We need a new product for the companies that build submerged arc power sources. They want a welding tractor to pair with their own source: a self-driven carriage on a portable rail that lays a bead under flux beside the rail. Plan on 200 a year, at no more than $4,000 each to build. We're a small machine shop with a laser cutter and a foundry nearby. There's no money for moulds or dies, and our gear hobber only cuts plain straight teeth.

It has to travel at up to 1.5 m/min and feed 4 mm wire at up to 4 m/min (some users run 3 or 5 mm), at 1000 A continuous. It carries a 25 kg loose coil (300 mm bore, 90 mm wide, up to 380 mm across) and 6 litres of flux, about 8 kg. One rail set should cover 2 m of seam, with no piece over 1.8 m long. Seams lie 200 to 300 mm from the rail's middle, on either side, sometimes on a surface up to 100 mm higher than the plate under the rail. For fillets the torch must lean 35° across the seam, either way. The operator needs 80 mm of fine sideways correction while it welds, and must be able to push the machine back to the start by hand.

Two people lift it, so 65 kg at most without rail, wire and flux. It has to pass under beams 900 mm above the plate, and mustn't tip on a 5° slope, however much wire and flux is left. Expect flux dust everywhere, and remember the wire is live. The source stands apart and gives us 42 V DC: 170 W running, 6 A at most. Its welding current arrives on two 120 mm² leads with M12 lugs. An emergency stop on the machine must kill both the motion and the arc.

**Design reasoning**

**What the numbers ask for**

Wire and flux add 33 kg to a machine of at most 65 kg, and that load shrinks during every weld. Balance matters more than strength. The drives are small: I estimate 80 N to move the tractor with its cables, and 160 N to pull wire through the reel, straightener and tip. Both figures need testing. The other hard demands are 1000 A beside an earthed frame, and abrasive dust on every moving surface.

**Balancing coil against torch**

A column on the carriage carries a cross beam, with the coil at one end and the feed head and flux hopper at the other. Stacking the coil above the column would lift its centre from 427 mm to at least 555 mm, and make tipping worse. Fixing the coil to the deck would twist the wire's path whenever the torch swings to the other side.

With a full load, coil, reel and controls give about 35 kg × 0.255 m = 8.9 kg m on one side. Head and hopper give about 6.8 kg m on the other. The balance reverses as the coil runs out.

The beam is a 30 mm steel bar. At the holder's face the coil end bends it with 343 N × 0.217 m = 74 N m, or 28 MPa. Across the pin hole inside the holder it is 60 MPa, against a yield of about 300 MPa. The controls sit in a fixed 276 mm drum inside the coil, 5.8 mm clear of the turning core, so they take no deck space.

**Staying on the rail**

The rail is a 3 mm perforated web with 12 mm square bars at 216 mm gauge. It comes as one 1575 mm section and two of 600 mm, joined by fishplates. The rear wheels have 95 mm flanges outside the bars. The front wheels have 88 mm flanges inside, which clear the web by 2 mm; a 95 mm flange there would foul it.

On the verge of tipping, two wheels carry the loaded 87 kg. Even if one took it all, 853 N would act 13 mm outside the axle's shoulder and bend the 11 mm seat at 85 MPa. The shoulder's notch and the wheel nut's pull come on top, so its fatigue has to be worked out.

**Slow travel that can be pushed**

The motor turns at 3000 rpm and the 80 mm wheels need 6 rpm, so the reduction is 500:1. Two worm pairs, 20:1 and 25:1, give it and leave the motor parallel to the axle. A planetary gearbox could be driven backwards on a slope, and might need a brake. The worms' lead angles are below 5°, so I expect them to hold without a brake.

At an assumed efficiency of 22%, 0.095 N m × 500 × 0.22 gives 10 N m, or about 250 N at the rail. Grip is the real limit: 54 kg empty, on bare steel wheels at a friction of 0.2, would give 106 N with all four driven, and a 5° slope needs 126 N. So the wheels carry tyres, bought polyurethane rings 4 mm thick and glued on, which at a friction of 0.3 would give 159 N. One axle would have about half of that, less than the 126 N needed, so an 06B chain drives the front axle.

For pushing back, the last worm wheel runs loose on the axle, and a lever withdraws a dog with three 5 mm pins. At 15 mm radius the pins share 667 N, 11 MPa in shear.

**Feeding live wire**

An 85 W motor with a bought 5:1 gearbox drives another 25:1 worm pair. At 24 rpm and 27 mm to the wire's middle, the wire moves at 4.07 m/min. The worm shaft is the same piece as in the carriage, so one set-up makes both.

The pressure spring's 455 N acts 102 mm from the pivot and the idler 34 mm from it, so the wire is pressed with about 1370 N. With a grip of 0.35 on the toothed roll that pulls 480 N. Rolls and guide tubes are hardened because the wire rubs them.

Laminate keeps the live side off the frame: the hubs of feed roll and reel, the hopper's bushes, and a sleeve that holds the torch plate 6 mm off the gear case.

**Carrying 1000 A**

The source's leads bolt to a 40 × 9.5 mm copper bar. Across a square bolt hole it has 257 mm², or 3.9 A/mm². Two 120 mm² cables run on to the torch at 4.2 A/mm². I expect the brass nozzle to be hottest, with 141 mm² around the tip's thread. The contact tube slides 100 mm out of the torch body, since a leaning torch would otherwise end too high.

**Setting the torch by hand**

Motorised adjustment would add a motor and a control for each setting to a machine with a $4,000 limit, so only travel and wire feed are driven. The column swivels 90° either way. The cross slide moves 100 mm, the beam lifts 70 mm, the head rises 100 mm on its own slide and reaches out through 70 mm.

The cross slide and the head's upright slide are 60° dovetails with brass gibs, which can be reset as dust wears them. The screws of these two slides, the beam lift and the head's reach are plain M12 in bronze: our lathes and ordinary taps cut the thread (the beam lift's screw is a bought bolt), one turn gives 1.75 mm, and it holds its setting. A trapezoidal thread would need special tools for no gain at hand speed.

**What 200 a year pays for**

Patterns are affordable at this volume; dies are not. The housing is sand cast in grey iron with 5 mm walls and 1.5° draft. Aluminium would save about 5 kg, but low down, where weight gives grip and steadiness. The heavy bearing bosses need their own risers. Axles enter from below through 16 mm slots, so the housing stays one piece, and foam closes the slots against flux.

The gear case is cast in aluminium, because its weight hangs at the beam's end. Cross slide, head slideway and column are milled or turned from cast iron bar. Drum and hopper are laser-cut, formed and welded, the hopper in stainless steel; the junction box is laser-cut and folded.

Our hobber cannot cut throated worm wheels, so all three are bought. So are motors, bearings, chain, meters and switches.

**Cables, hose and stopping**

The travel cable loops from a plug on the deck to the junction box, with slack for swivel, slide and lift. The feed cable has its own bow. Flux falls through a 22 mm hose that hangs in a curve around the head slide.

One pole of the emergency stop cuts both drives; the other drops the source's contactor at once.

**Building and servicing it**

Rail and carriage come first, then cross slide, king post and column. The beam is built up with its head clamp and lowered onto the column. Feed head, torch, junction box, reel and drum follow, then coil and hopper.

The tip's spanner flats stand below the flux collar and are free once the cone is slid off, one nut frees the feed roll, and six screws open the carriage from below. Four wing nuts and four screws release the arms that retain the coil.

**Check against the brief**

- Travel 1.5 m/min, wire 4 m/min: met by ratio, at 1.51 and 4.07 m/min. Pulling forces are to be tested. Up a 5° slope, with wire and flux nearly gone, the tractor needs about 80 + 46 = 126 N, more than the 106 N that bare steel wheels would grip with. Its polyurethane tyres must show a friction of 0.3 on dusty bars: 126 / 530 = 0.24 leaves nothing over if the guessed 80 N proves low.
- Wire of 3 to 5 mm: met; the guide tubes have 5.3 mm bores, and each size takes its own tip.
- Coil and flux: met, but for the coil's bore. The basket is 92 mm wide inside, with 410 mm between the cage's rollers, and the hopper holds 6.9 litres to the brim. The basket's ribs measure 300 mm across, which leaves a 300 mm bore no play: ribs and core must be made smaller, and so must the drum's 290 mm front ring, which the ribs pass with 1 mm to spare.
- Rail: met, with 2.4 m of travel and a longest piece of 1575 mm.
- Seam at 200 to 300 mm, either side: met by swivelling on the rail as drawn, with the torch up to 360 mm out along the beam; whether the wider rail leaves room at 200 mm is to be checked. The beam is raised 40 mm before it swings across the rail.
- Surface 100 mm higher: met for height, with 70 mm of beam lift and the head 46 mm above its lower stop, which puts the tip 25 mm above the surface. With the hopper 100 mm lower, the flux hose would then fall at only 32° on average, and 38° is already close to the limit. So the hopper's arm rises 340 mm above its socket, in an insulating sleeve, because the live wire runs under it. With the head 34 mm above its drawn place, the hose keeps 321 − 34 = 287 mm of drop in about 405 mm of its length, or 45°; its flow is to be tested.
- Lean of 35°: missed for these seams. The torch tilts 45° either way, and with the head at its lower stop, drawing the contact tube out by 34 or 72 mm brings a tip at 35° to 25 mm above the plate. But with the beam across the rail and the head at full reach, the wire then meets the plate 129 mm from the column leaning in, and 603 mm leaning out. With 50 mm of slide, this serves seams up to 179 mm from the rail's middle, or, with the head drawn in by its 70 mm, beyond 483 mm. Swinging the beam toward the rail and tilting the whole head may serve the outward lean; that is to be tested. The flux hose must be cut to suit. Fillets need a second contact nozzle, bent by 35° and turned square to the seam, on an upright torch, with the beam swivelled to bring the tip there; its length and the radius of its bend have to be worked out, and its drag on 4 and 5 mm wire is to be tested.
- Sideways correction of 80 mm: met for travel, with 100 mm, but not usable in full until the rail is widened, because the tractor can tip (see the slope below).
- Pushing by hand: met by the clutch, whose 8 mm stroke frees pins that stand out 7 mm; the effort is to be tested. Nothing then holds the tractor on a slope, and the rail's ends are open, so it needs end stops.
- Mass of 65 kg: estimated at 54 kg, perhaps 59 kg, before the carriage is widened; to be weighed.
- Height of 900 mm: met, 815 + 70 = 885 mm at full lift.
- Slope of 5°: missed with the beam across the rail and the slide run toward the head. At the slide's end, with full reach, a full hopper and under 2 kg of wire, it tips toward the head even on the level. Nothing bars these settings, so rail, axles and housing must be made wider, until the worst of them stands at 5° with the whole slide in use. The gauge has to be worked out, and it takes room from seams at 200 mm. With the column over the rail's middle and the torch upright I estimate at least 5.5°: the tall hopper arm holds about 12 kg 100 mm higher, which lifts the centre of some 64 kg by 19 mm and costs about 0.4° of the 6° that a lower arm would leave. That, and a leaning torch, are to be tested. At full lift it falls below 5°: hopper, reel and controls alone, 22 kg, rise 70 mm, which lifts the centre by 24 mm and costs 0.5°, and the head adds to that. The gauge must allow for it.
- Supply: met. The motors take 42 V × 3.6 A = 151 W, and their limits add up to 5.6 A.
- Source's leads: met, with an M12 bolt for each lug.
- 1000 A continuous: to be tested for heating.
- Live wire: separated from the frame by laminate and acetal, and from the hopper's arm by a rubber sleeve; the insulation is to be tested with flux dust on it. The live copper bar and its lugs, behind the junction box, still need a cover.
- Emergency stop: met, with one pole for motion and one for the arc.
- Dust: to be tested. As drawn, the hose drops 321 mm in about 405 mm of its length, a mean slope of 52°. Flux stops running not far below 38°, so its bow must be laid evenly.
- $4,000: not costed; all parts and labour have to be priced before release. Hand-set axes, M12 screws, the shared worm shaft and sand castings serve it.

I still have to draw the bent nozzle, the wider rail, the end stops, the bar's cover and the smaller basket, core and drum ring into the model that follows. I won't release it without them.

design.py (build123d, millimetres) builds the pieces and their assembly, and ends with product, the parts list, where each made piece names the folder of its shop programs. Its other words: bodies: what moves as one, the first standing still; joins: how the copies of a body hold; joints: a tree, each at 0 in the pose drawn; stops: copies that meet at the end of a range; couples: gears, screws, belts and cables; followers: pushed along until they touch; springs: their two ends; cables: drawn only; order: each copy with the way it comes from, and how far; show: about six seconds of the product at work; carries: the load of its use; yearly: how many are made in a year; spec: the ratings, loads, sizes and flows of such a product; drives: what moves each axis; tools: tool points with their payload. Part 1 of 5:

FILE: design.py
"""Rail-guided submerged arc welding tractor."""
import functools
from math import atan, atan2, acos, cos, degrees, hypot, pi, radians, sin, sqrt, tan

from build123d import *


X, Y, Z = Vector(1, 0, 0), Vector(0, 1, 0), Vector(0, 0, 1)
RUN, TIGHT, SEAT, LEAD_IN = 0.04, 0.03, 0.01, 0.5  # running play, press, bearing seat k5, chamfer
FLOAT, END_PLAY = 0.1, 0.3  # axial: behind a bearing, and at a lead screw
COARSE = {3: 0.5, 4: 0.7, 5: 0.8, 6: 1, 8: 1.25, 10: 1.5, 12: 1.75, 16: 2}
CLEAR = {3: 3.4, 4: 4.5, 5: 5.5, 6: 6.6, 8: 9, 10: 11, 12: 13}
GA18, GA16, GA13, GA12, GA11, FLAT, PLATE, SLAB = 1.21, 1.52, 2.28, 2.66, 3.04, 4.76, 6.35, 9.53  # sheet and plate

# Rail
GAUGE, BAR, WEB_Z = 216, 12, 3
RAIL_X, RAIL_LONG, RAIL_SHORT = -228, 1575, 600  # length of the outer sections
RAIL_HOLE, RAIL_PITCH, RAIL_ROWS = 68, 75, 88
TONGUE_L, TONGUE_W, STRAP_X, STRAP_L = 50, 40, 26, 186
TONGUE_STUDS, STRAP_STUDS = [(-14, 0), (-38, 0)], [(STRAP_X, y) for y in (-70, 0, 70)]  # from the joint

# Carriage
CHAIN_PITCH, CHAIN_LINKS, CHAIN_SLACK, CHAIN_W, CHAIN_H = 9.525, 68, 0.4, 13.5, 8.3  # ISO 606 06B-1
SPROCKET_TEETH, SPROCKET_D, SPROCKET_HUB, SPROCKET_HUB_D, SPROCKET_W = 13, 43, 11, 25, 5.3
SPROCKET_PITCH_D = CHAIN_PITCH / sin(pi / SPROCKET_TEETH)
WHEELBASE = round((CHAIN_LINKS - SPROCKET_TEETH) / 2 * CHAIN_PITCH - CHAIN_SLACK, 1)
TREAD, REAR_FLANGE, FRONT_FLANGE = 80, 95, 88
TYRE_BORE, TYRE_W = 72, 14.5
AXLE_X, AXLE_Z, AXLE_D, AXLE_HALF, WHEEL_BORE, WHEEL_W = WHEELBASE / 2, BAR + TREAD / 2, 15, 95, 11, 25
BODY_L, BODY_W, BODY_Z, DECK_Z, WALL, DRAFT = 360, 194, 24, 137, 5, 1.5
COVER_SCREWS = [(x, y) for x in (-85, 85) for y in (-89, 89)] + [(-171, 50), (171, 0)]
HANDLE_D, HANDLE_AT, HANDLE_RISE, HANDLE_L, HANDLE_R, HANDLE_IN, GRIP_FROM = 16, Vector(-68, 106, 110), 15, 238, 40, 28, 90
MOTOR_CABLE, HANDLE_TIE_AT, BEAM_TIE_X = 7, 131, -71
SOCKET_BOX_X, SOCKET_BOX_L, SOCKET_BOX_W, SOCKET_BOX_H, SOCKET_BOX_SCREW = -153, 60, 70, 26, (10, 28)
OIL_PLUG, LEAD_HOLE, EARTH_Z, GATE_W = (131, -66), (-154, 14), 36, 16
LIP, LIP_H, SIDE_PLUGS = 3, 14, [(-165, -95, z) for z in (90, 104)]
PAD_Z = DECK_Z + 1

# Travel drive: two worm pairs, 20:1 and 25:1, a pin clutch and a 06B chain
MODULE, TEETH, WORM_D, WORM_L, WHEEL_FACE = 2, 25, 24, 28, 16
FIRST_MODULE, FIRST_TEETH, FIRST_WORM_D, FIRST_AT = 1.25, 20, 17, 43
CENTRES, FIRST_CENTRES = (MODULE * TEETH + WORM_D) / 2, (FIRST_MODULE * FIRST_TEETH + FIRST_WORM_D) / 2
WORM_AT = Vector(-AXLE_X, -14, AXLE_Z + CENTRES)
WORM_SEAT, WORM_END, WORM_PIN = 20, 30, 34
FRAME_TOP, FRAME_FRONT, FRAME_SCREWS, MOTOR_FACE, MOTOR_SCREW = 38, 21, (1, 59), 24, 17
DOG_Y, DOG_L, DOG_PINS, DOG_GROOVE, DOG_STROKE = -23, 27, 15, 19.5, 8
SPROCKET_Y = DOG_Y - DOG_L - DOG_STROKE
CHAIN_Y, CHAIN_GUIDE = SPROCKET_Y - SPROCKET_HUB - SPROCKET_W / 2, (140, 16, 3)
CLUTCH_AT, CRANK_Z, BOSS_TOP, LEVER_Z, BOSS_SCREW = Vector(-84, -62, 0), 78, 156, 168, 18
CLUTCH_D, BOSS_D, DISC_SPRING, CRANK_NOSE = 14, 20, 1.2, 12
CRANK = Vector(-AXLE_X, DOG_Y - DOG_GROOVE) - CLUTCH_AT

# Slides: 60 degree dovetails with gibs, M12 screws in bronze nuts
DOVE_H, GIB_T, GIB_L, GIB_PITCH, SCREW_UP, JOURNAL, THRUST = 10, 5, 110, 40, 10, 8, 1.6
DOVE_LEAN = DOVE_H * tan(radians(30))
COLUMN_X, COLUMN_Y, SWIVEL = -10, 18, -35
BASE_Z, BASE_L, BASE_W, BASE_DOVE, BASE_SCREWS, CROSS, GIB_Y = 159, 116, 88, 64, (18, 40), 50, 12
CROSS_RANGE = (-CROSS - COLUMN_Y, CROSS - COLUMN_Y)  # the column goes as far to either side of the rail's middle
SADDLE_W, SADDLE_Y0, SADDLE_Y1, SADDLE_Z, END_SCREW = 104, -CROSS - 10 - THRUST, 68, 188, 24

# Column and beam; from here on x runs along the beam and y away from the operator
POST_D, FOOT_D, FOOT_Z, POST_SCREWS, STOP_R = 25, 76, 196, 28, 31.5
COLUMN_D, HOLDER_Z, HOLDER_TOP, LIFT = 50, 203, 262, 70
COLUMN_TOP, CAP_R, CAP_SCREW, KEY_Z, LOCK_Z = HOLDER_TOP + LIFT, 26, 19, 246, 216
KEY_D, KEY_DEEP, KEY_SLOT = 5.5, 4, 5.55  # dog point of ISO 4028 M8
HOLDER_RIM, HOLDER_GROOVE, GROOVE_HALF, GROOVE_NOSE, GROOVE_R = 6, 3, 33, -52, 22  # the collar at the holder's top
LIFT_AT, SOCKET_AT, SOCKET_TOP, SOCKET_DEPTH, SOCKET_SPIGOT, LEVER_WAY = Vector(-19, -33), Vector(18, -38), 350, 62, 39, 128
BEAM_D, BEAM_Y, BEAM_Z, BEAM_X0, BEAM_X1, HOLDER_BACK = 30, 45, 228, -215, 224, 70
CLAMP_L, CLAMP_EAR, RAM_DROP, RAM_X0, RAM_L, RAM_KEY_X, REACH = 58, 33, 44, 100, 202, 202, (-5, 65)
RAM_LOCK_X, RAM_KEY_W, RAM_KEY_H, RAM_KEY_L, RAM_KEY_SCREW = 192, 8, 7, 32, 8  # key to DIN 6885
RAM_KEY_TOP = BEAM_D / 2 - KEY_DEEP + FLOAT + RAM_KEY_H
CLAMP_X, GUARD_L, GUARD_W, GUARD_WALL, GUARD_SCREW, TILT_PIN = BEAM_X1 - CLAMP_L, 72, 40, 2, 27, 8

# Feed head, about the feed roll
HEAD_X, HEAD_Z, HEAD_LIFT, TILT = 268, 351, (-12, 88), 45
FOOT_Z0, FOOT_Z1, SLIDE_Y, SLIDE_L, SLIDE_DOVE, SLIDE_SCREW = 162, 204, 70, 160, 44, (20, 19)
SLIDER_Z0, SLIDER_HALF, SLIDER_NUT, HANDWHEEL_D, HANDWHEEL_W = FOOT_Z1 - HEAD_LIFT[0] - HEAD_Z, 38, 21, 48, 12
CASE_X0, CASE_X1, CASE_Y0, CASE_Y1, CASE_Z0, CASE_R, FEED_WORM_Y = -57, 45, -10, 58, -70, 43, 30
CASE_SCREWS = [(x, z) for x in (-9.5, 9.5) for z in (35, -62)]
MOTOR_PLATE_T, MOTOR_PLATE_SCREWS = SLAB, [(-28, -14), (-28, 18), (12, 28)]
FEED_MOTOR_SCREWS = [(y, z) for y in (-28, 28) for z in (-39, 39)]
NOSE_D, SLEEVE_D, NOSE_SCREWS, FACE_Y, TORCH_PLATE_T, PEG_D, PEG_R, PEG_WAY = 54, 60, 22.5, -31, 15, 10, 44, 275
WIRE_D, WIRE_X, WIRE_Y, ROLL_D, IDLER_D, ROLL_W, ROLL_KEYWAY = 4, 27, FACE_Y - 18, 52, 42, 16, 9.3
ROLL_MODULE, ROLL_TEETH, ROLL_PINS, PIVOT_L = 0.8, 63, 19, 35
WIRE_BORE, WIRE_ENTRY, BLOCK_BORE = 5.3, 6.4, 6  # the guides pass wires of 3 to 5 mm, and each wire takes its own contact tip
IDLER_AT, PIVOT_AT, STRAIGHTENER_AT, INLET_Z, STUD_Z, ADJUST_WAY = (48.5, 0), (49, 34), (5.5, 50), 73, -68, 20
ARM_W, FORK_W, FORK_D, FORK_AT, SPRING_X, SPRING_L, PINCH_X = 33.8, 20, 125, Vector(20, 26), 66, 44, -46
BLOCK_Z0, BLOCK_Z1, TORCH_CLAMP_Z0, TORCH_KNOB_Z = -78, -36, -122, -99
BLOCK_SCREWS, TORCH_SCREWS, TORCH_SET_Z = [(12, -58), (36, -46)], [(-5, -87), (5, -112)], -108
TORCH_D, TORCH_L, NOZZLE_L, NECK_D, NECK_L, CABLE_CLAMP_Z, CABLE_CLAMP_H, LUG_X = 26, 131, 32, 18, 68, -204, 35, 32
TUBE_D, TORCH_PULL, SLIT_W, SLIT_L, TIP_L, TIP_NOSE, NOZZLE_FLATS, TIP_FLATS = 20, 100, 3.2, 70, 21, 8, (22, 14), (14, 8)  # flats: across, long
COLLAR_Z, COLLAR_L, SPOUT_DROP, SPOUT_D, SPOUT_WALL, SPOUT_L, SPOUT_TURN, CONE_L = BLOCK_Z0 - TORCH_L - NOZZLE_L, 60, 44, 18, 1.5, 45, -20, 48
COLLAR_D, COLLAR_BORE, BUSH_L, BUSH_FLANGE = 38, 32, 15, 3

# Reel and control drum, about the reel's axis
REEL_X, REEL_Z, COIL_BORE, COIL_D, HOOP_R, BASKET_W, BASKET_WIRE = -255, 427, 300, 332, 188, 96, 4
RIBS, RIB_ASIDE = 8, 0.8  # degrees
BRACKET_W, BRACKET_FOOT, BRAKE_R, BRAKE_SPRING, SPIDER_SCREW = 32, Vector(66, BEAM_Z - REEL_Z), 70, 14, 42
DISC_Y, HUB_L, HUB_SCREWS, SPINDLE_D, SPINDLE_SCREWS = 12, 28, 35, 20, 24
DRUM_D, DRUM_BACK, RING_D, RING_Y, PANEL_D, PANEL_SCREWS = 276, -24, 290, -103, 260, 122
ARM_ROOT, CAGE_R, SPIDER_Y = 137.5, 213, BEAM_Y - BRACKET_W / 2
GUIDE_L, GUIDE_RISE, GUIDE_TAIL, BASKET_PLAY = 182, 14.5, 40, 1
METERS, KNOBS = [(x, 25) for x in (-65, 0, 65)], [(x, -38) for x in (-65, 0, 65)]
BLACK_BUTTONS, RED_BUTTON, EMERGENCY = [(-19, 81), (-30, -61), (-30, -88)], (19, 81), (30, -61)
TOGGLES, LAMP, FUSE = [(55, 74), (-65, -76), (-4, -88), (22, -88), (48, -88)], (-55, 74), (69, -83)
METER_STUD, GUARD_X, GUARD_SPAN = 28.5, 103, 132
BOARD_L, BOARD_W, BOARD_T, BOARD_HOLES, BOARD_R, BOARD_WAYS, STANDOFF = 104, 70, 1.6, (94, 60), 76, (210, 330, 90), 8
PIN_PITCH, SOCKET_GAP, SOCKET_ROW, LOOM_Z = 3.96, 2.2, 28, 42

# Junction box, about its lower left rear corner
BOX_AT, BOX_L, BOX_H, BOX_DEEP, BOX_CUT = Vector(-125, 132, 262), 182, 82, 40, 34
BOX_SCREW, BOX_GLANDS, BOX_SOCKET, BOX_FUSE, BOX_GROMMET, LID_SCREWS = 14, (62, 16), (39, 21), (36, 69), (54, 69), (25, 91, 157)
BUS_Z, BUS_H, BUS_X0, BUS_X1, BUS_OFF, BUS_POSTS, BUS_LUG = 62, 40, 66, 246, 20, (81, 169), 228
WELD_CABLE, LUG_T, LUG_L, LUG_WASHER = 20, 4.5, 50, 3  # 120 mm2
CLEAT_PITCH, CLEAT_H, CLEAT_DROP, CLEAT_REACH = 36, 37, 29, 83  # DIN 3015-3
BUS_BOLTS = [s * CLEAT_PITCH / 2 - BOX_AT.X for s in (-1, 1)]
STRIP_AT, STRIP_WAYS, STRIP_PITCH, STRIP_SCREW = (100, 46), 16, 8, 70

# Hopper
HOPPER_W, HOPPER_RIM, HOPPER_OUT, HOPPER_Z, CONE_H, SIDE_H, FLARE_H = 170, 212, 28, 521, 99, 148, 47
HOPPER_ARM_D, HOPPER_ARM_Z, HOPPER_ARM_L, HOPPER_ARM_WAY, HOPPER_TURN, HOPPER_OFF = 18, 690, 200, 21, -22, 110
EYE_W, EYE_H, NECK_H, VALVE_H, PLUG_DROP = 26, 40, 5, 62, 46
VALVE_TURN, VALVE_STOP_R, VALVE_HANDLE_Z, SIEVE_PITCH = 90, 16, 26, 55


# ---------------------------------------------------------------- features

FEATURES, BUILDING = {}, []


def piece(make):
    """Builds a piece once, and keeps its hole and thread table for the shop."""
    @functools.cache
    @functools.wraps(make)
    def build(*sizes):
        BUILDING.append(FEATURES.setdefault((make.__name__[5:], *sizes), {"holes": [], "threads": [], "keyways": []}))
        part = make(*sizes)
        BUILDING.pop()
        return part
    return build


def polar(r, angle):
    return Vector(r * cos(radians(angle)), r * sin(radians(angle)))


def ring(r, count, start=0, z=0):
    return [polar(r, start + 360 * k / count) + Z * z for k in range(count)]


def at(point, way=Z, across=None):
    """A place whose z points along way, and whose x along across."""
    way = Vector(way).normalized()
    across = Vector(across) if across is not None else Y if abs(way.X) > 0.9 else X
    return Location(Plane(Vector(point), x_dir=across - way * across.dot(way), z_dir=way))


def front(y):
    """The upright plane at y; its normal points to the operator."""
    return Plane.XZ.offset(-y)


def outline(*corners):
    """A face through (x, y) or (x, y, radius)."""
    turning = sum(a[0] * b[1] - a[1] * b[0] for a, b in zip(corners, corners[1:] + corners[:1]))
    face = Face(Wire.make_polygon([c[:2] for c in corners][::1 if turning > 0 else -1]))
    for c in corners:
        if len(c) > 2:
            face = face.fillet_2d(c[2], [face.vertices().sort_by_distance((*c[:2], 0))[0]])
    return face


def spun(section):
    """A half section (radius, z) revolved about z."""
    points = [p for p, q in zip(section, section[1:] + section[:1]) if hypot(p[0] - q[0], p[1] - q[1]) > 1e-6]
    return Solid.revolve(Face(Wire.make_polygon([(r, 0, z) for r, z in points])), 360, Axis.Z)


def stepped(steps, z, edge, side):
    """The line along steps (d, length) or (d, d, length); ends and shoulders are chamfered, narrow grooves stay square."""
    line = []
    for k, (*d, length) in enumerate(steps):
        r0, r1 = d[0] / 2, d[-1] / 2

        def broken(j, end):
            if r0 != r1 or not r0 or not edge or length < 2.5 * edge:
                return False
            return not 0 <= j < len(steps) or side * (r0 - steps[j][end] / 2) > 1.5 * edge and steps[j][-1] > 1.3
        line += [(r0 - side * edge, z), (r0, z + edge)] if broken(k - 1, -2) else [(r0, z)]
        z += length
        line += [(r1, z - edge), (r1 - side * edge, z)] if broken(k + 1, 0) else [(r1, z)]
    return line


def turned(steps, bore=0, z=0, edge=LEAD_IN):
    """A body of revolution from z upward; bore is a diameter, or steps too."""
    length = sum(s[-1] for s in steps)
    outside, inside = stepped(steps, z, edge, 1), stepped(bore if isinstance(bore, list) else [(bore, length)], z, edge, -1)
    BUILDING[-1].update(outside=outside, inside=inside)
    add(spun(outside + inside[::-1]))


def thread(d, z0, z1, pitch=None, male=True, x=0, y=0):
    BUILDING[-1]["threads"].append({"male": male, "d": d, "pitch": pitch or COARSE[d], "from": [x, y, z0], "to": [x, y, z1]})


def cut_holes(points, way, section, **row):
    BUILDING[-1].setdefault("blank", BuildPart._get_context().part)
    for point in points:
        BUILDING[-1]["holes"].append({"at": Vector(point), "way": Vector(way).normalized(), **row})
    add([at(point, way) * spun(section) for point in points], mode=Mode.SUBTRACT)


def drill(points, way, d, depth, blind=False, sink=0):
    """Drilled holes; sink is the diameter of a 90 degree countersink."""
    mouth = [(sink / 2, 0), (d / 2, (sink - d) / 2)] if sink else [(d / 2, 0)]
    cut_holes(points, way, [(0, 0), *mouth, (d / 2, depth), (0, depth + 0.3 * d * blind)], kind="drill", d=d, depth=depth, blind=blind, sink=sink)


def ream(points, way, d, depth, blind=False, lead=0):
    mouth = [(d / 2 + lead, 0), (d / 2, lead)]
    pilot = round(d - (0.1 if blind else 0.2), 1)
    floor = [(pilot / 2, depth), (pilot / 2, depth + 1), (0, depth + 1 + 0.3 * pilot)] if blind else [(0, depth)]
    cut_holes(points, way, [(0, 0), *mouth, (d / 2, depth), *floor], kind="ream", d=d, pilot=pilot, depth=depth, blind=blind, sink=lead and d + 2 * lead)


def tap(points, way, d, depth, blind=True, pitch=None):
    pitch = pitch or COARSE[d]
    pilot, deep = round(d - pitch + 0.01, 1), depth + 2.5 * pitch
    floor = [(pilot / 2, depth), (pilot / 2, deep), (0, deep + 0.3 * pilot)] if blind else [(0, depth)]
    cut_holes(points, way, [(0, 0), (d / 2, 0), (d / 2, depth), *floor], kind="tap", d=d, pilot=pilot, pitch=pitch, depth=depth, blind=blind, sink=0)
    for point in points:
        BUILDING[-1]["threads"].append({"male": False, "d": d, "pitch": pitch, "from": list(Vector(point)), "to": list(Vector(point) + Vector(way).normalized() * depth)})


def bore(points, way, d, depth, lead=LEAD_IN, through=False):
    """Flat-bottomed seats; without a lead-in, plain counterbores."""
    cut_holes(points, way, [(0, 0), (d / 2 + lead, 0), (d / 2, lead), (d / 2, depth), (0, depth)], kind="bore" if lead else "counterbore", d=d, depth=depth, blind=not through, sink=lead and d + 2 * lead)


def keyway(z, length, width, radius, depth, way=X):
    """A round-ended keyseat to DIN 6885 along a shaft, its middle at z."""
    BUILDING[-1]["keyways"].append({"z": z, "length": length, "width": width, "radius": radius, "depth": depth})
    with BuildSketch(Plane(way * (radius - depth) + Z * z, x_dir=Z, z_dir=way)) as seat:
        SlotOverall(length, width)
    extrude(seat.sketch, amount=depth + 1, mode=Mode.SUBTRACT)


def hub_keyway(width, reach, z0, z1):
    BUILDING[-1]["broach"] = {"from": z0, "to": z1, "section": {"type": "keyway", "w": width, "to": reach}}
    add(Solid.make_box(reach, width, z1 - z0, Plane((0, -width / 2, z0))), mode=Mode.SUBTRACT)


def block(x0, x1, y0, y1, z0, z1, mode=Mode.ADD):
    add(Solid.make_box(x1 - x0, y1 - y0, z1 - z0, Plane((x0, y0, z0))), mode=mode)


def spanner_flats(across, z0, z1):
    for side in (-1, 1):
        block(-across, across, side * across - across / 2, side * across + across / 2, z0, z1, Mode.SUBTRACT)


def wire_mouth(mouth, bore):
    """The last step of a wire's bore: a 60 degree cone, wider than the bore that the wire comes from."""
    return bore, mouth, round((mouth - bore) / 2 / tan(radians(30)), 1)


def rolled(d, thick, length):
    BUILDING[-1]["tube"] = (d, thick, length)
    with BuildPart() as p:
        with BuildSketch():
            Circle(d / 2)
            Circle(d / 2 - thick, mode=Mode.SUBTRACT)
        extrude(amount=length)
    return p.part


def bent(corners, radius, d, wall=0):
    """Rod or tube along straight lines through corners, all in one plane."""
    BUILDING[-1]["bent"] = {"corners": [Vector(c) for c in corners], "radius": radius, "d": d, "wall": wall}
    with BuildLine() as path:
        FilletPolyline(*corners, radius=radius)
    with BuildSketch(Plane(corners[0], z_dir=Vector(corners[1]) - Vector(corners[0]))) as section:
        Circle(d / 2)
        if wall:
            Circle(d / 2 - wall, mode=Mode.SUBTRACT)
    sweep(section.sketch, path.wire())


def worm_groove(module, pitch_d, length):
    """One right-hand start of 20 degrees flank angle; at z = 0 the groove faces +x."""
    lead, root, top = pi * module, pitch_d / 2 - 1.25 * module, pitch_d / 2 + module + 0.2
    half = lambda r: lead / 4 + 0.03 * module + (r - pitch_d / 2) * tan(radians(20))
    BUILDING[-1]["worm"] = {"lead": lead, "root": 2 * root, "d": pitch_d + 2 * module, "tip": 2 * half(root), "length": length}
    section = Face(Wire.make_polygon([(root, 0, -half(root)), (top, 0, -half(top)), (top, 0, half(top)), (root, 0, half(root))]))
    turn = Solid.sweep(section, Wire([Edge.make_helix(lead, lead, pitch_d / 2)]), is_frenet=True)
    turns = int(length / 2 / lead + 1.5)
    for k in range(-turns, turns):
        add(Pos(0, 0, (k + 0.25) * lead) * Rot(0, 0, 90) * turn, mode=Mode.SUBTRACT, clean=False)


def tooth_gap(module, teeth, backlash, shift=0):
    """The gap between two involute teeth, on +x; shift is how far the hob stands back."""
    r = module * teeth / 2
    base, root, tip = r * cos(radians(20)), r - 1.25 * module + shift, r + module + 0.2
    involute = lambda a: tan(a) - a
    width = pi * module / 2 + backlash - 2 * shift * tan(radians(20))
    half = lambda q: degrees(width / (2 * r) - involute(radians(20)) + involute(acos(min(1, base / q))))
    left, right = ([polar(q, side * half(q)) for q in (root + (tip - root) * k / 6 for k in range(7))] for side in (1, -1))
    return Wire([Edge.make_spline(right), Edge.make_line(right[-1], left[-1]), Edge.make_spline(left[::-1]), Edge.make_line(left[0], right[0])])


def spur_teeth(module, teeth, width):
    """A tooth faces +x."""
    BUILDING[-1]["teeth"] = {"module": module, "teeth": teeth, "backlash": 0.06 * module, "from": -width / 2, "to": width / 2}
    cutter = Solid.extrude(Face(tooth_gap(module, teeth, 0.06 * module)), Z * (width + 1))
    add([Pos(0, 0, -(width + 1) / 2) * Rot(0, 0, (k + 0.5) * 360 / teeth) * cutter for k in range(teeth)], mode=Mode.SUBTRACT, clean=False)


def wheel_teeth(module, teeth, worm_d, width):
    """Throated teeth that wrap the worm, as a hob half a module larger than it leaves them; at z = 0 a tooth faces +x."""
    throat, slope, backlash = (worm_d + module) / 2, module / worm_d, 0.1 * module
    BUILDING[-1].update(throat=throat, teeth={"module": module, "teeth": teeth, "helix": round(degrees(atan(slope)), 2), "backlash": backlash, "from": -width / 2, "to": width / 2})
    cutter = Solid.make_loft([Pos(0, 0, z) * Rot(0, 0, degrees(2 * z * slope / module / teeth)) * tooth_gap(module, teeth, backlash, throat - sqrt(throat ** 2 - z ** 2))
                              for z in ((width + 0.4) * k / 6 for k in range(-3, 4))])
    add([Rot(0, 0, (k + 0.5) * 360 / teeth) * cutter for k in range(teeth)], mode=Mode.SUBTRACT, clean=False)


def male_dovetail(width, wide, deep):
    """Section of a slideway: the sliding face at y = 0, the body below it."""
    top, neck = width / 2, width / 2 - (DOVE_H + 0.5) * tan(radians(30))
    half = [(top - DOVE_LEAN / DOVE_H, 0), (top - DOVE_LEAN / DOVE_H, -1), (neck, -DOVE_H - 0.5), (wide / 2, -DOVE_H - 0.5), (wide / 2, -deep)]
    return outline(*half, *[(-x, y) for x, y in half[::-1]])


def female_dovetail(width):
    """The room for a slideway, and for the gib on its +x side."""
    left, right = -width / 2 - RUN / 2, width / 2 + RUN / 2 + GIB_T
    return outline((left, 0), (right, 0), (right - DOVE_LEAN, -DOVE_H), (left + DOVE_LEAN, -DOVE_H))


def stop_sector(a0, a1, pin, reach):
    """The room that a radial pin sweeps from angle a0 to a1."""
    sides = [polar(pin / 2, a0 - 90), polar(pin / 2, a1 + 90)]
    corners = [sides[0], sides[0] + polar(reach, a0), polar(1.5 * reach, (a0 + a1) / 2), sides[1] + polar(reach, a1), sides[1]]
    return outline(*[(c.X, c.Y) for c in corners])


# ---------------------------------------------------------------- rail

def rail_web(length, studs):
    with BuildPart() as p:
        with BuildSketch():
            Rectangle(length, GAUGE - BAR)
            with Locations((-RAIL_PITCH / 4, RAIL_ROWS / 2), (RAIL_PITCH / 4, -RAIL_ROWS / 2)), GridLocations(RAIL_PITCH, 0, length // RAIL_PITCH - 2, 1):
                Circle(RAIL_HOLE / 2, mode=Mode.SUBTRACT)
        extrude(amount=GA11)
        drill([(s * (length / 2 - abs(x)), y, GA11) for s in (-1, 1) for x, y in studs], -Z, 6, GA11)  # for M6 clinch studs
    return p.part


def rail_bar(length):
    with BuildPart() as p:
        with BuildSketch(Plane.YZ):
            Rectangle(BAR, BAR)
        extrude(amount=length / 2, both=True)
    return p.part


@piece
def make_rail_web():
    return rail_web(RAIL_LONG, STRAP_STUDS)


@piece
def make_short_rail_web():
    return rail_web(RAIL_SHORT, TONGUE_STUDS)


@piece
def make_rail_bar():
    return rail_bar(RAIL_LONG)


@piece
def make_short_rail_bar():
    return rail_bar(RAIL_SHORT)


@piece
def make_fishplate():
    """A strap across one section and a tongue on the next; its close holes line up the bars within 0.35 mm."""
    half = [(-TONGUE_L, TONGUE_W / 2, 8), (STRAP_X - TONGUE_W / 2, TONGUE_W / 2, 2), (STRAP_X - TONGUE_W / 2, STRAP_L / 2, 3), (STRAP_X + TONGUE_W / 2, STRAP_L / 2, 3)]
    with BuildPart() as p:
        with BuildSketch():
            add(outline(*half, *[(x, -y, r) for x, y, r in half[::-1]]))
        extrude(amount=GA11)
        drill([(x, y, GA11) for x, y in TONGUE_STUDS + STRAP_STUDS], -Z, 6.1, GA11)
    return p.part


# ---------------------------------------------------------------- carriage

def carriage_form(inset):
    """The housing's skin, or with inset its room."""
    top, lean = DECK_Z - inset, (DECK_Z - inset - BODY_Z) * tan(radians(DRAFT))
    x, y = BODY_L / 2 - inset, BODY_W / 2 - inset
    with BuildPart() as p:
        with BuildSketch(Plane.XZ):
            add(outline((-x, BODY_Z - 3), (x, BODY_Z - 3), (x - lean, top, 32 - inset), (-x + lean, top, 14 - inset)))
        extrude(amount=BODY_W, both=True)
        with BuildSketch(Plane.YZ):
            add(outline((-y, BODY_Z - 3), (y, BODY_Z - 3), (y - lean, top + 1), (-y + lean, top + 1)))
        extrude(amount=BODY_L, both=True, mode=Mode.INTERSECT)
        fillet([e for e in p.edges() if abs(e.center().Y) > y / 2 and e.center().Z > BODY_Z], 10 - inset)
    return p.part


def handle_place(side):
    """At the mouth of a handle boss; z runs out along the handle."""
    return at((HANDLE_AT.X, side * HANDLE_AT.Y, HANDLE_AT.Z), (-cos(radians(HANDLE_RISE)), 0, sin(radians(HANDLE_RISE))), Y)


def handle_boss(side):
    with BuildPart() as p:
        for z, sunk, high in ((0, 0, 26), (-HANDLE_IN - 6, 0, 26), (-62, 20, 16)):
            with BuildSketch(Plane(handle_place(side)).offset(z)):
                with Locations((-side * (15 + sunk), 0)):
                    SlotCenterToCenter(30, high)
        loft(ruled=True)
    return p.part


@functools.cache
def housing_casting():
    ceiling, high = DECK_Z - WALL, DECK_Z - BODY_Z + 3
    with BuildPart() as room:
        add(carriage_form(WALL))
        with BuildSketch(Plane.XY.offset(BODY_Z - 3)):  # bearing bosses and screw ribs
            with GridLocations(WHEELBASE, 2 * AXLE_HALF + 4, 2, 2):
                RectangleRounded(46, 30, 6)
            for x, y in [*COVER_SCREWS, (0, -90)]:
                out = Vector(0, y) if abs(y) > 80 else Vector(x, 0)
                with Locations(Vector(x, y) + out.normalized() * 6):
                    SlotCenterToCenter(12, 13, rotation=90 * (abs(y) > 80))
        for face in list(room.pending_faces):
            extrude(face, amount=high, dir=Z, taper=-1, mode=Mode.SUBTRACT)
    with BuildPart() as p:
        add([carriage_form(0), handle_boss(1), handle_boss(-1)])
        with BuildSketch(Plane.XY.offset(BODY_Z - 3)):  # lip along the rear wall
            with Locations((-BODY_L / 2, 0)):
                RectangleRounded(2 * LIP, BODY_W - 22, 2)
        extrude(amount=LIP_H + 3, taper=3)
        add(room.part, mode=Mode.SUBTRACT)
        with BuildSketch(Plane.XY.offset(WORM_AT.Z + FRAME_TOP - 2)):  # pad for the drive frame
            with Locations((WORM_AT.X + sum(FRAME_SCREWS) / 2, WORM_AT.Y)):
                RectangleRounded(72, 38, 6)
        extrude(amount=ceiling + 3 - WORM_AT.Z - FRAME_TOP, taper=-10)
        with BuildSketch(Plane.XY.offset(DECK_Z - 1)):  # pads for the slide, the clutch boss and the socket box
            with Locations((COLUMN_X, 0)):
                RectangleRounded(BASE_W + 4, BASE_L + 4, 6)
            with Locations((CLUTCH_AT.X, CLUTCH_AT.Y)):
                Circle(22.5)
            with Locations((SOCKET_BOX_X + 10, 0)):
                RectangleRounded(SOCKET_BOX_L - 20, SOCKET_BOX_W, 6)
        extrude(amount=4, taper=5)
    return p.part


@piece
def make_housing():
    with BuildPart() as p:
        add(housing_casting())
        block(-BODY_L, BODY_L, -BODY_W, BODY_W, BODY_Z, PAD_Z, Mode.INTERSECT)
        pad = WORM_AT + (sum(FRAME_SCREWS) / 2, 0, FRAME_TOP)
        block(pad.X - 40, pad.X + 40, pad.Y - 24, pad.Y + 24, pad.Z - 3, pad.Z, Mode.SUBTRACT)
        for x in (-AXLE_X, AXLE_X):  # the axles come in from below
            block(x - GATE_W / 2, x + GATE_W / 2, -BODY_W, BODY_W, BODY_Z, AXLE_Z - 12, Mode.SUBTRACT)
        for side in (-1, 1):
            mouths = [(x, side * BODY_W / 2, AXLE_Z) for x in (-AXLE_X, AXLE_X)]
            bore(mouths, -side * Y, 40, BODY_W / 2 - AXLE_HALF, lead=0)
            bore([(x, side * AXLE_HALF, z) for x, _, z in mouths], -side * Y, 35, 11 + 2 * FLOAT)
            bore([(x, side * (AXLE_HALF - 11 - 2 * FLOAT), z) for x, _, z in mouths], -side * Y, 30, 4, lead=0, through=True)
            boss = Plane(handle_place(side))
            drill([boss.origin], -boss.z_dir, HANDLE_D, HANDLE_IN, blind=True)
            tap([boss.origin - boss.z_dir * 14 + Y * side * 13], -side * Y, 5, 7, blind=False)
        tap([(x, y, BODY_Z) for x, y in COVER_SCREWS], Z, 5, 11)
        tap([(COLUMN_X + i * BASE_SCREWS[0], j * BASE_SCREWS[1], PAD_Z) for i in (-1, 1) for j in (-1, 1)], -Z, 6, WALL + 1, blind=False)
        drill([(WORM_AT.X + x, WORM_AT.Y, z) for x, z in zip(FRAME_SCREWS, (PAD_Z, DECK_Z))], -Z, CLEAR[5], 11, sink=11.4)
        ream([CLUTCH_AT + Z * PAD_Z], -Z, BOSS_D, WALL + 1, lead=LEAD_IN)
        tap([CLUTCH_AT + q for q in ring(BOSS_SCREW, 2, z=PAD_Z)], -Z, 4, WALL + 1, blind=False)
        tap([(SOCKET_BOX_X + SOCKET_BOX_SCREW[0], s * SOCKET_BOX_SCREW[1], PAD_Z) for s in (-1, 1)], -Z, 4, WALL + 1, blind=False)
        drill([(*LEAD_HOLE, PAD_Z)], -Z, 10, WALL + 1)
        drill([(*OIL_PLUG, DECK_Z)], -Z, 18, WALL)
        drill([(x, y - 1, z) for x, y, z in SIDE_PLUGS], Y, 5, WALL + 2)
        bore([(0, -BODY_W / 2, EARTH_Z)], Y, 14, 1, lead=0)
        tap([(0, 1 - BODY_W / 2, EARTH_Z)], Y, 6, 13, blind=False)
    return p.part


@piece
def make_bottom_cover():
    with BuildPart() as p:
        with BuildSketch():
            RectangleRounded(BODY_L - 1, BODY_W - 1, 10)
            with Locations(COVER_SCREWS):
                Circle(CLEAR[5] / 2, mode=Mode.SUBTRACT)
        extrude(amount=GA16)
    return p.part


@piece
def make_chain_guide():  # carries the chain's slack run
    length, width, high = CHAIN_GUIDE
    with BuildPart() as p:
        with BuildSketch(Plane.XZ):
            Trapezoid(length + high, high, 45)
        extrude(amount=width / 2, both=True)
    return p.part


@piece
def make_axle():
    """The wheel nuts, at 20 N m, draw the wheels against its shoulders (50 mm2, 200 MPa); the bearings keep their end play."""
    end = [(WHEEL_BORE - 0.02, WHEEL_W - 1), (7.7, 3), (10, 13)]
    with BuildPart() as p:
        turned([*end[::-1], (AXLE_D, 2 * AXLE_HALF), *end], z=-AXLE_HALF - WHEEL_W - 15, edge=0.3)
        for side in (-1, 1):
            thread(10, side * (AXLE_HALF + WHEEL_W + 2), side * (AXLE_HALF + WHEEL_W + 15))
            keyway(side * (AXLE_HALF + 12), 16, 4, WHEEL_BORE / 2, 2.5)
        keyway(DOG_Y - 28, 56, 5, AXLE_D / 2, 3)
    return p.part


def wheel(steps):
    mouth = WHEEL_BORE + 2 * LEAD_IN
    with BuildPart() as p:
        turned(steps, [(mouth, WHEEL_BORE, LEAD_IN), (WHEEL_BORE, WHEEL_W - 2 * LEAD_IN), (WHEEL_BORE, mouth, LEAD_IN)], edge=1)
        hub_keyway(4, WHEEL_BORE / 2 + 1.8, 0, WHEEL_W)
        drill([(27, 0, WHEEL_W)], -Z, 8, WHEEL_W)
    return p.part


@piece
def make_rear_wheel():
    flange = AXLE_HALF + WHEEL_W - (GAUGE + BAR) / 2 - 0.5
    return wheel([(20, 3), (TYRE_BORE, WHEEL_W - 3 - flange), (REAR_FLANGE, flange)])


@piece
def make_front_wheel():
    flange = (GAUGE - BAR) / 2 - 0.5 - AXLE_HALF - 3  # inner flange
    return wheel([(20, 3), (FRONT_FLANGE, flange), (TYRE_BORE, WHEEL_W - 7 - flange), (28, 4)])


@piece
def make_sprocket():  # ISO 606 06B
    seat, flank = polar(3.25, 120), polar(8, 30)
    with BuildPart() as p:
        turned([(SPROCKET_HUB_D, SPROCKET_HUB), (SPROCKET_D, SPROCKET_W)], AXLE_D + 0.02)
        with BuildSketch(Plane.XY.offset(SPROCKET_HUB)):
            with PolarLocations(SPROCKET_PITCH_D / 2, SPROCKET_TEETH):
                Circle(3.25)
                Polygon((seat.X, -seat.Y), (seat.X + flank.X, -seat.Y - flank.Y), seat + flank, seat, align=None)
        extrude(amount=SPROCKET_W, mode=Mode.SUBTRACT)
        tap([(-SPROCKET_HUB_D / 2, 0, SPROCKET_HUB / 2)], X, 5, 6, blind=False)
        hub_keyway(5, 9.8, 0, SPROCKET_HUB + SPROCKET_W)
    return p.part


@piece
def make_travel_worm_wheel():  # runs loose on the rear axle
    with BuildPart() as p:
        turned([(MODULE * (TEETH + 2), WHEEL_FACE)], AXLE_D + 0.03, z=-WHEEL_FACE / 2)
        drill(ring(DOG_PINS, 6, z=WHEEL_FACE / 2), -Z, 5.2, WHEEL_FACE)
        wheel_teeth(MODULE, TEETH, WORM_D, WHEEL_FACE)
    return p.part


@piece
def make_clutch_dog():
    face = DOG_GROOVE - DOG_STROKE - 4.5
    with BuildPart() as p:
        turned([(42, face), (24, DOG_STROKE + 8.6), (42, DOG_L - DOG_GROOVE - 4.1)], AXLE_D + 0.03)
        hub_keyway(5.1, 9.8, 0, DOG_L)
        ream(ring(DOG_PINS, 3, 60), Z, 5 - TIGHT, face)
    return p.part


@piece
def make_dog_spring():
    return rolled(28.5, 1.3, DOG_STROKE + SPROCKET_HUB)


@piece
def make_worm_shaft():  # the same in the carriage and in the feed head
    journal, collar = (12 + SEAT, WORM_END - WORM_SEAT), (17, WORM_SEAT - WORM_L / 2)
    with BuildPart() as p:
        turned([(10, 5.5), (8.6, 1.5), journal, collar, (WORM_D + 2 * MODULE, WORM_L), collar, journal, (10 - 0.02, 19)], z=-WORM_END - 7)
        thread(10, -WORM_END - 1.5, -WORM_END - 7, 1)
        ream([(5, 0, WORM_PIN)], -X, 3, 10)
        worm_groove(MODULE, WORM_D, WORM_L)
    return p.part


@piece
def make_first_worm_wheel():
    with BuildPart() as p:
        turned([(17, FIRST_AT - 5 - WORM_END), (FIRST_MODULE * (FIRST_TEETH + 2), 10)], 10, z=WORM_END - FIRST_AT)
        ream([(8.5, 0, WORM_PIN - FIRST_AT)], -X, 3 - TIGHT, 17)
        wheel_teeth(FIRST_MODULE, FIRST_TEETH, FIRST_WORM_D, 10)
    return p.part


@piece
def make_motor_worm():
    with BuildPart() as p:
        turned([(13, 12), (FIRST_WORM_D + 2 * FIRST_MODULE, 18)], 8, z=-21)
        ream([(6.5, 0, -15)], -X, 3 - TIGHT, 13)
        worm_groove(FIRST_MODULE, FIRST_WORM_D, 18)
    return p.part


@piece
def make_drive_frame():  # about the worm's middle
    motor, leg = Vector(FIRST_AT, -FIRST_CENTRES), WORM_SEAT - 2
    with BuildPart() as p:
        with BuildSketch(front(MOTOR_FACE)):
            add(outline((-WORM_END, -21, 2), (-leg - 5, -21), (-leg, -15), (-leg, 22, 7), (leg, 22, 7), (leg, -15), (leg + 5, -21), (WORM_END, -21, 2),
                        (WORM_END, 24, 7), (70, 24), (70, FRAME_TOP, 2), (-WORM_END, FRAME_TOP, 6)))
        extrude(amount=MOTOR_FACE + FRAME_FRONT)
        with BuildSketch(front(MOTOR_FACE)):
            add(outline((leg, 26), (leg, motor.Y - 24, 3), (70, motor.Y - 24, 3), (70, 26)))
            with Locations(motor - Y * 15):
                SlotCenterToCenter(30, 20, rotation=90, mode=Mode.SUBTRACT)
        extrude(amount=6)
        for side in (-1, 1):
            bore([X * side * WORM_END], -side * X, 32 - SEAT, WORM_END - WORM_SEAT + FLOAT)
            bore([X * side * (WORM_SEAT - FLOAT)], -side * X, 29, 2, lead=0, through=True)
        drill([(motor.X + s * MOTOR_SCREW, MOTOR_FACE, motor.Y + s * MOTOR_SCREW) for s in (-1, 1)], -Y, CLEAR[5], 6)
        tap([(x, 0, FRAME_TOP) for x in FRAME_SCREWS], -Z, 5, 16, blind=False)
    return p.part


@piece
def make_clutch_boss():
    with BuildPart() as p:
        below = PAD_Z - CRANK_Z - SLAB
        turned([(BOSS_D - RUN, below), (45, 5), (28, BOSS_TOP - PAD_Z - 5)], CLUTCH_D, z=-below, edge=0.3)
        drill(ring(BOSS_SCREW, 2, z=5), -Z, CLEAR[4], 5)
    return p.part


@piece
def make_clutch_shaft():
    with BuildPart() as p:
        turned([(CLUTCH_D - RUN, BOSS_TOP + DISC_SPRING - CRANK_Z), (19, LEVER_Z - BOSS_TOP - DISC_SPRING), (CLUTCH_D, PLATE)])
        ream([(0, -CLUTCH_D / 2, SLAB / 2)], Y, 5, CLUTCH_D)
    return p.part


@piece
def make_clutch_lever():
    with BuildPart() as p:
        with BuildSketch():
            add(outline((13, -13, 12), (13, 13, 12), (-28, 13, 8), (-42, 156, 7), (-58, 155, 7), (-53, -9, 16)))
            Circle(CLUTCH_D / 2 + 0.15, mode=Mode.SUBTRACT)
            with Locations((-49.5, 145)):
                Circle(3.5, mode=Mode.SUBTRACT)
        extrude(amount=PLATE)
    return p.part


@piece
def make_clutch_crank():  # its nose stops on the drive frame
    nose = (Vector(WORM_AT.X + WORM_SEAT + 5, WORM_AT.Y - FRAME_FRONT - CRANK_NOSE / 2) - CLUTCH_AT).rotate(Axis.Z, -X.get_angle(CRANK))
    with BuildPart() as p:
        with BuildSketch():
            Circle(12)
            with Locations((CRANK.length / 2, 0)):
                SlotCenterToCenter(CRANK.length, 18)
            with Locations((nose.X, nose.Y / 2)):
                SlotCenterToCenter(-nose.Y, CRANK_NOSE, rotation=90)
        extrude(amount=SLAB)
        ream([(0, 0, SLAB)], -Z, CLUTCH_D, SLAB, lead=LEAD_IN)
        ream([(CRANK.length, 0, SLAB)], -Z, 8 - TIGHT, SLAB, lead=LEAD_IN)
        ream([(0, -12, SLAB / 2)], Y, 5 - TIGHT, 24)
    return p.part


def handle_line(start):
    return [(HANDLE_AT.Y, 0, start), (HANDLE_AT.Y, 0, HANDLE_L), (-HANDLE_AT.Y, 0, HANDLE_L), (-HANDLE_AT.Y, 0, start)]


@piece
def make_handle():
    with BuildPart() as p:
        bent(handle_line(-HANDLE_IN), HANDLE_R, HANDLE_D, 2)
    return p.part


@piece
def make_handle_sleeve():
    with BuildPart() as p:
        bent(handle_line(GRIP_FROM), HANDLE_R, HANDLE_D + 4, 2)
    return p.part


@piece
def make_socket_box():
    with BuildPart() as p:
        with BuildSketch():
            RectangleRounded(SOCKET_BOX_L, SOCKET_BOX_W, 8)
        extrude(amount=SOCKET_BOX_H)
        fillet(p.edges().group_by(Axis.Z)[-1], 4)
        with BuildSketch():
            with Locations((7, 0)):
                RectangleRounded(34, 46, 7)
        extrude(amount=SOCKET_BOX_H - 4, mode=Mode.SUBTRACT)
        screws = [(SOCKET_BOX_SCREW[0], s * SOCKET_BOX_SCREW[1], SOCKET_BOX_H) for s in (-1, 1)]
        drill(screws, -Z, CLEAR[4], SOCKET_BOX_H)
        bore(screws, -Z, 7.5, 2.5, lead=0)
        tap([(-SOCKET_BOX_L / 2, 0, 11)], X, 16, 20, blind=False, pitch=1)
    return p.part


# ---------------------------------------------------------------- cross slide, column and beam

@piece
def make_slide_base():
    with BuildPart() as p:
        with BuildSketch(Plane.XZ):
            add(male_dovetail(BASE_DOVE, BASE_W, BASE_Z - PAD_Z))
        extrude(amount=BASE_L / 2, both=True)
        screws = [(i * BASE_SCREWS[0], j * BASE_SCREWS[1], 0) for i in (-1, 1) for j in (-1, 1)]
        drill(screws, -Z, CLEAR[6], BASE_Z - PAD_Z)
        bore(screws, -Z, 11, 7, lead=0)
        bore([(0, -COLUMN_Y, 0)], -Z, 20, 8)
    return p.part


@piece
def make_saddle():
    top = SADDLE_Z - BASE_Z
    with BuildPart() as p:
        with BuildSketch(Plane.XY.offset(-DOVE_H)):
            with Locations((0, (SADDLE_Y0 + SADDLE_Y1) / 2)):
                RectangleRounded(SADDLE_W, SADDLE_Y1 - SADDLE_Y0, 14)
        extrude(amount=DOVE_H + top)
        fillet(p.edges().group_by(Axis.Z)[-1], 4)
        with BuildSketch(Plane.XZ):
            add(female_dovetail(BASE_DOVE))
        extrude(amount=SADDLE_Y1 + 1, both=True, mode=Mode.SUBTRACT)
        with BuildSketch():  # the groove's end stops the slide
            with Locations((0, CROSS - 0.5 - 70)):
                SlotCenterToCenter(140, 21, rotation=90)
        extrude(amount=2 * SCREW_UP, mode=Mode.SUBTRACT)
        bore([(0, COLUMN_Y, top)], -Z, 20, 3)
        tap([q + Y * COLUMN_Y for q in ring(POST_SCREWS, 4, 45, top)], -Z, 6, 14)
        tap([(s * END_SCREW, SADDLE_Y0, SCREW_UP + 3) for s in (-1, 1)], Y, 6, 12)
        tap([(SADDLE_W / 2, GIB_Y + k * GIB_PITCH, -DOVE_H / 2) for k in (-1, 0, 1)], -X, 5, 20, blind=False)
    return p.part


@piece
def make_gib():
    with BuildPart() as p:
        with BuildSketch(Plane.XZ):
            add(outline((0, 0), (GIB_T, 0), (GIB_T - DOVE_LEAN, -DOVE_H), (-DOVE_LEAN, -DOVE_H)))
        extrude(amount=GIB_L / 2, both=True)
        bore([(GIB_T, k * GIB_PITCH, -DOVE_H / 2) for k in (-1, 0, 1)], -X, 5.2, GIB_T - 0.5, lead=0)
    return p.part


@piece
def make_lead_nut():
    with BuildPart() as p:
        turned([(20 + TIGHT, 8 + SCREW_UP + 9)], z=-8)
        tap([(0, -10, SCREW_UP)], Y, 12, 20, blind=False)
    return p.part


@piece
def make_nut_bush():
    with BuildPart() as p:
        turned([(18 + 0.04, 20)], 12)
        thread(12, 0, 20, male=False)
    return p.part


def lead_screw(threaded, journal, pin):
    with BuildPart() as p:
        turned([(12, threaded), (JOURNAL - RUN, journal)], z=-threaded)
        thread(12, -1, -threaded)
        ream([(JOURNAL / 2, 0, pin)], -X, 3, JOURNAL)
    return p.part


CROSS_SPACER = 27
CROSS_KNOB, REACH_KNOB, HEAD_KNOB = PLATE + END_PLAY + CROSS_SPACER, FLAT + END_PLAY, FOOT_Z1 - FOOT_Z0 + END_PLAY  # beyond the thrust washer
KNOB_PIN = 6


@piece
def make_cross_screw():
    return lead_screw(2 * CROSS + 17, THRUST + CROSS_KNOB + 13, THRUST + CROSS_KNOB + KNOB_PIN)


@piece
def make_reach_screw():
    return lead_screw(94, THRUST + REACH_KNOB + 13, THRUST + REACH_KNOB + KNOB_PIN)


@piece
def make_head_screw():
    return lead_screw(126, THRUST + HEAD_KNOB + 13, THRUST + HEAD_KNOB + KNOB_PIN)


@piece
def make_saddle_end_plate():
    with BuildPart() as p:
        with BuildSketch():
            with Locations((0, 3)):
                RectangleRounded(2 * END_SCREW + 22, 24, 4)
                with GridLocations(2 * END_SCREW, 0, 2, 1):
                    Circle(CLEAR[6] / 2, mode=Mode.SUBTRACT)
        extrude(amount=PLATE)
        ream([(0, 0, 0)], Z, JOURNAL, PLATE, lead=LEAD_IN)
    return p.part


@piece
def make_knob_spacer():
    with BuildPart() as p:
        turned([(14, CROSS_SPACER)], JOURNAL + 0.2)
    return p.part


@piece
def make_king_post():  # the column turns on it
    high = COLUMN_TOP - 1 - SADDLE_Z
    with BuildPart() as p:
        turned([(20 - RUN, 2.5), (FOOT_D, FOOT_Z - SADDLE_Z), (POST_D - RUN, COLUMN_TOP - 1 - FOOT_Z), (12, 28)], z=-2.5)
        thread(12, high + 8, high + 28)
        drill(ring(POST_SCREWS, 4, 45, FOOT_Z - SADDLE_Z), -Z, CLEAR[6], FOOT_Z - SADDLE_Z, sink=14)
        ream([(-STOP_R, 0, FOOT_Z - SADDLE_Z)], -Z, 6 - TIGHT, FOOT_Z - SADDLE_Z)
    return p.part


@piece
def make_column():
    with BuildPart() as p:
        turned([(FOOT_D, HOLDER_Z - FOOT_Z), (COLUMN_D - RUN, COLUMN_TOP - HOLDER_Z)], [(COLUMN_D, 1), (POST_D, COLUMN_TOP - FOOT_Z - 1)])  # journal 50 f7; the foot bears on its rim
        with BuildSketch():  # swivel stop
            SlotArc(Edge.make_circle(STOP_R, start_angle=90, end_angle=270), 6.2)
        extrude(amount=HOLDER_Z - FOOT_Z - 2, mode=Mode.SUBTRACT)
        keyway(KEY_Z + LIFT / 2 - FOOT_Z, LIFT + 10, KEY_SLOT, COLUMN_D / 2, KEY_DEEP)
        tap(ring(CAP_SCREW, 2, z=COLUMN_TOP - FOOT_Z), -Z, 5, 12)
    return p.part


@piece
def make_column_cap():
    with BuildPart() as p:
        with BuildSketch() as s:
            Circle(CAP_R)
            with Locations(LIFT_AT / 2):
                SlotCenterToCenter(LIFT_AT.length, 25, rotation=degrees(atan2(LIFT_AT.Y, LIFT_AT.X)))
            fillet([v for v in s.vertices() if abs(hypot(v.X, v.Y) - CAP_R) < 0.01 and v.Y < -1], 6)
        extrude(amount=SLAB)
        drill([Z * SLAB, LIFT_AT + Z * SLAB], -Z, 12.5, SLAB)
        drill(ring(CAP_SCREW, 2, z=SLAB), -Z, CLEAR[5], SLAB, sink=11.4)
    return p.part


@piece
def make_swivel_nut():
    with BuildPart() as p:
        turned([(22, 14), (22, 17, 12)], 10.3)
        tap([(0, 0, 0)], Z, 12, 18)
    return p.part

@piece
def make_swivel_lever():
    tip = polar(97, 57)
    with BuildPart() as p:
        bent([(0, 0, 0), (0, 0, 18), (tip.X, 0, 18 + tip.Y)], 15, 10)
    return p.part


@functools.cache
def beam_holder_casting():
    """About the column's axis at the beam's height, which is the parting."""
    with BuildPart() as p:
        for high, half, nose, corner in ((HOLDER_TOP + 2 - BEAM_Z, 35, -54, 24), (HOLDER_Z - 2 - BEAM_Z, 38, -57, 7)):
            with BuildSketch():
                add(outline((-half, nose, corner), (half, nose, corner), (half, HOLDER_BACK + 2.5, 7), (-half, HOLDER_BACK + 2.5, 7)))
            extrude(amount=high, taper=DRAFT)
    return p.part


@piece
def make_beam_holder():
    top, bottom = HOLDER_TOP - BEAM_Z, HOLDER_Z - BEAM_Z
    with BuildPart() as p:
        add(beam_holder_casting())
        block(-50, 50, -70, HOLDER_BACK, bottom, top, Mode.INTERSECT)
        with BuildSketch(Plane.XY.offset(top - HOLDER_RIM)):
            Rectangle(100, 2 * HOLDER_BACK + 2)
            add(outline((-GROOVE_HALF, GROOVE_NOSE, GROOVE_R), (GROOVE_HALF, GROOVE_NOSE, GROOVE_R), (GROOVE_HALF, 80), (-GROOVE_HALF, 80)), mode=Mode.SUBTRACT)
        extrude(amount=-HOLDER_GROOVE, mode=Mode.SUBTRACT)
        bore([(0, 0, bottom)], Z, COLUMN_D, top - bottom, through=True)
        bore([(38, BEAM_Y, 0)], -X, 36, 5, lead=0)
        bore([(33, BEAM_Y, 0)], -X, BEAM_D, 71, through=True)
        ream([(0, BEAM_Y, top)], -Z, 8 - TIGHT / 2, top - bottom)
        drill([LIFT_AT + Z * top], -Z, CLEAR[12], top - bottom)
        bore([LIFT_AT + Z * top], -Z, 22, 13, lead=0)
        bore([LIFT_AT + Z * bottom], Z, 18, 20)
        bore([SOCKET_AT + Z * top], -Z, 16, SOCKET_SPIGOT + 1)
        tap([(35, 0, KEY_Z - BEAM_Z)], -X, 8, 11, blind=False)
        tap([(-38, 0, LOCK_Z - BEAM_Z)], X, 8, 14, blind=False)
        tap([(s * BOX_SCREW, HOLDER_BACK, -17) for s in (-1, 1)], -Y, 6, 13)
    return p.part


@piece
def make_beam():
    with BuildPart() as p:
        turned([(BEAM_D - RUN, BEAM_X1 - BEAM_X0)], z=BEAM_X0, edge=1)
        ream([(BEAM_D / 2, 0, 0)], -X, 8, BEAM_D)
        ream([(0, BEAM_D / 2, REEL_X + BRACKET_FOOT.X)], -Y, 8, BEAM_D)
        ream([(BEAM_D / 2, 0, BEAM_X1 - TILT_PIN)], -X, 6 - TIGHT, 12, blind=True)
    return p.part


@piece
def make_head_clamp():
    """About the beam's axis, from its left face."""
    with BuildPart() as p:
        with BuildSketch(Plane.YZ):
            add(outline((-32, -RAM_DROP - 22, 5), (32, -RAM_DROP - 22, 5), (32, -38, 12), (43, -24, 5), (43, 22, 5), (-32, 22, 5)))
        extrude(amount=CLAMP_L)
        with BuildSketch(Plane.YZ.offset(CLAMP_L)):  # tilt stop
            add(stop_sector(90 - TILT, 90 + TILT, 6, 40))
        extrude(amount=-TILT_PIN - 3.1, mode=Mode.SUBTRACT)
        bore([(0, 0, 0), (0, 0, -RAM_DROP)], X, BEAM_D, CLAMP_L, through=True)
        drill([(x, CLAMP_EAR, 22) for x in (12, 34)], -Z, CLEAR[8], 21, blind=True)
        tap([(x, CLAMP_EAR, -1) for x in (12, 34)], -Z, 8, 16)
        tap([(RAM_LOCK_X - CLAMP_X, -32, -RAM_DROP)], Y, 8, 18, blind=False)
        block(0, CLAMP_L, 0, RAM_KEY_TOP, -RAM_DROP - RAM_KEY_W / 2, -RAM_DROP + RAM_KEY_W / 2, Mode.SUBTRACT)
        screws = [(RAM_KEY_X - CLAMP_X + s * RAM_KEY_SCREW, 33, -RAM_DROP) for s in (-1, 1)]
        drill(screws, -Y, CLEAR[4], 19)
        bore(screws, -Y, 8, 5, lead=0)
        tap([(0, s * GUARD_SCREW, -RAM_DROP) for s in (-1, 1)], X, 4, 10)
        block(0, CLAMP_L, 0, 50, -1, 1, Mode.SUBTRACT)
    return p.part
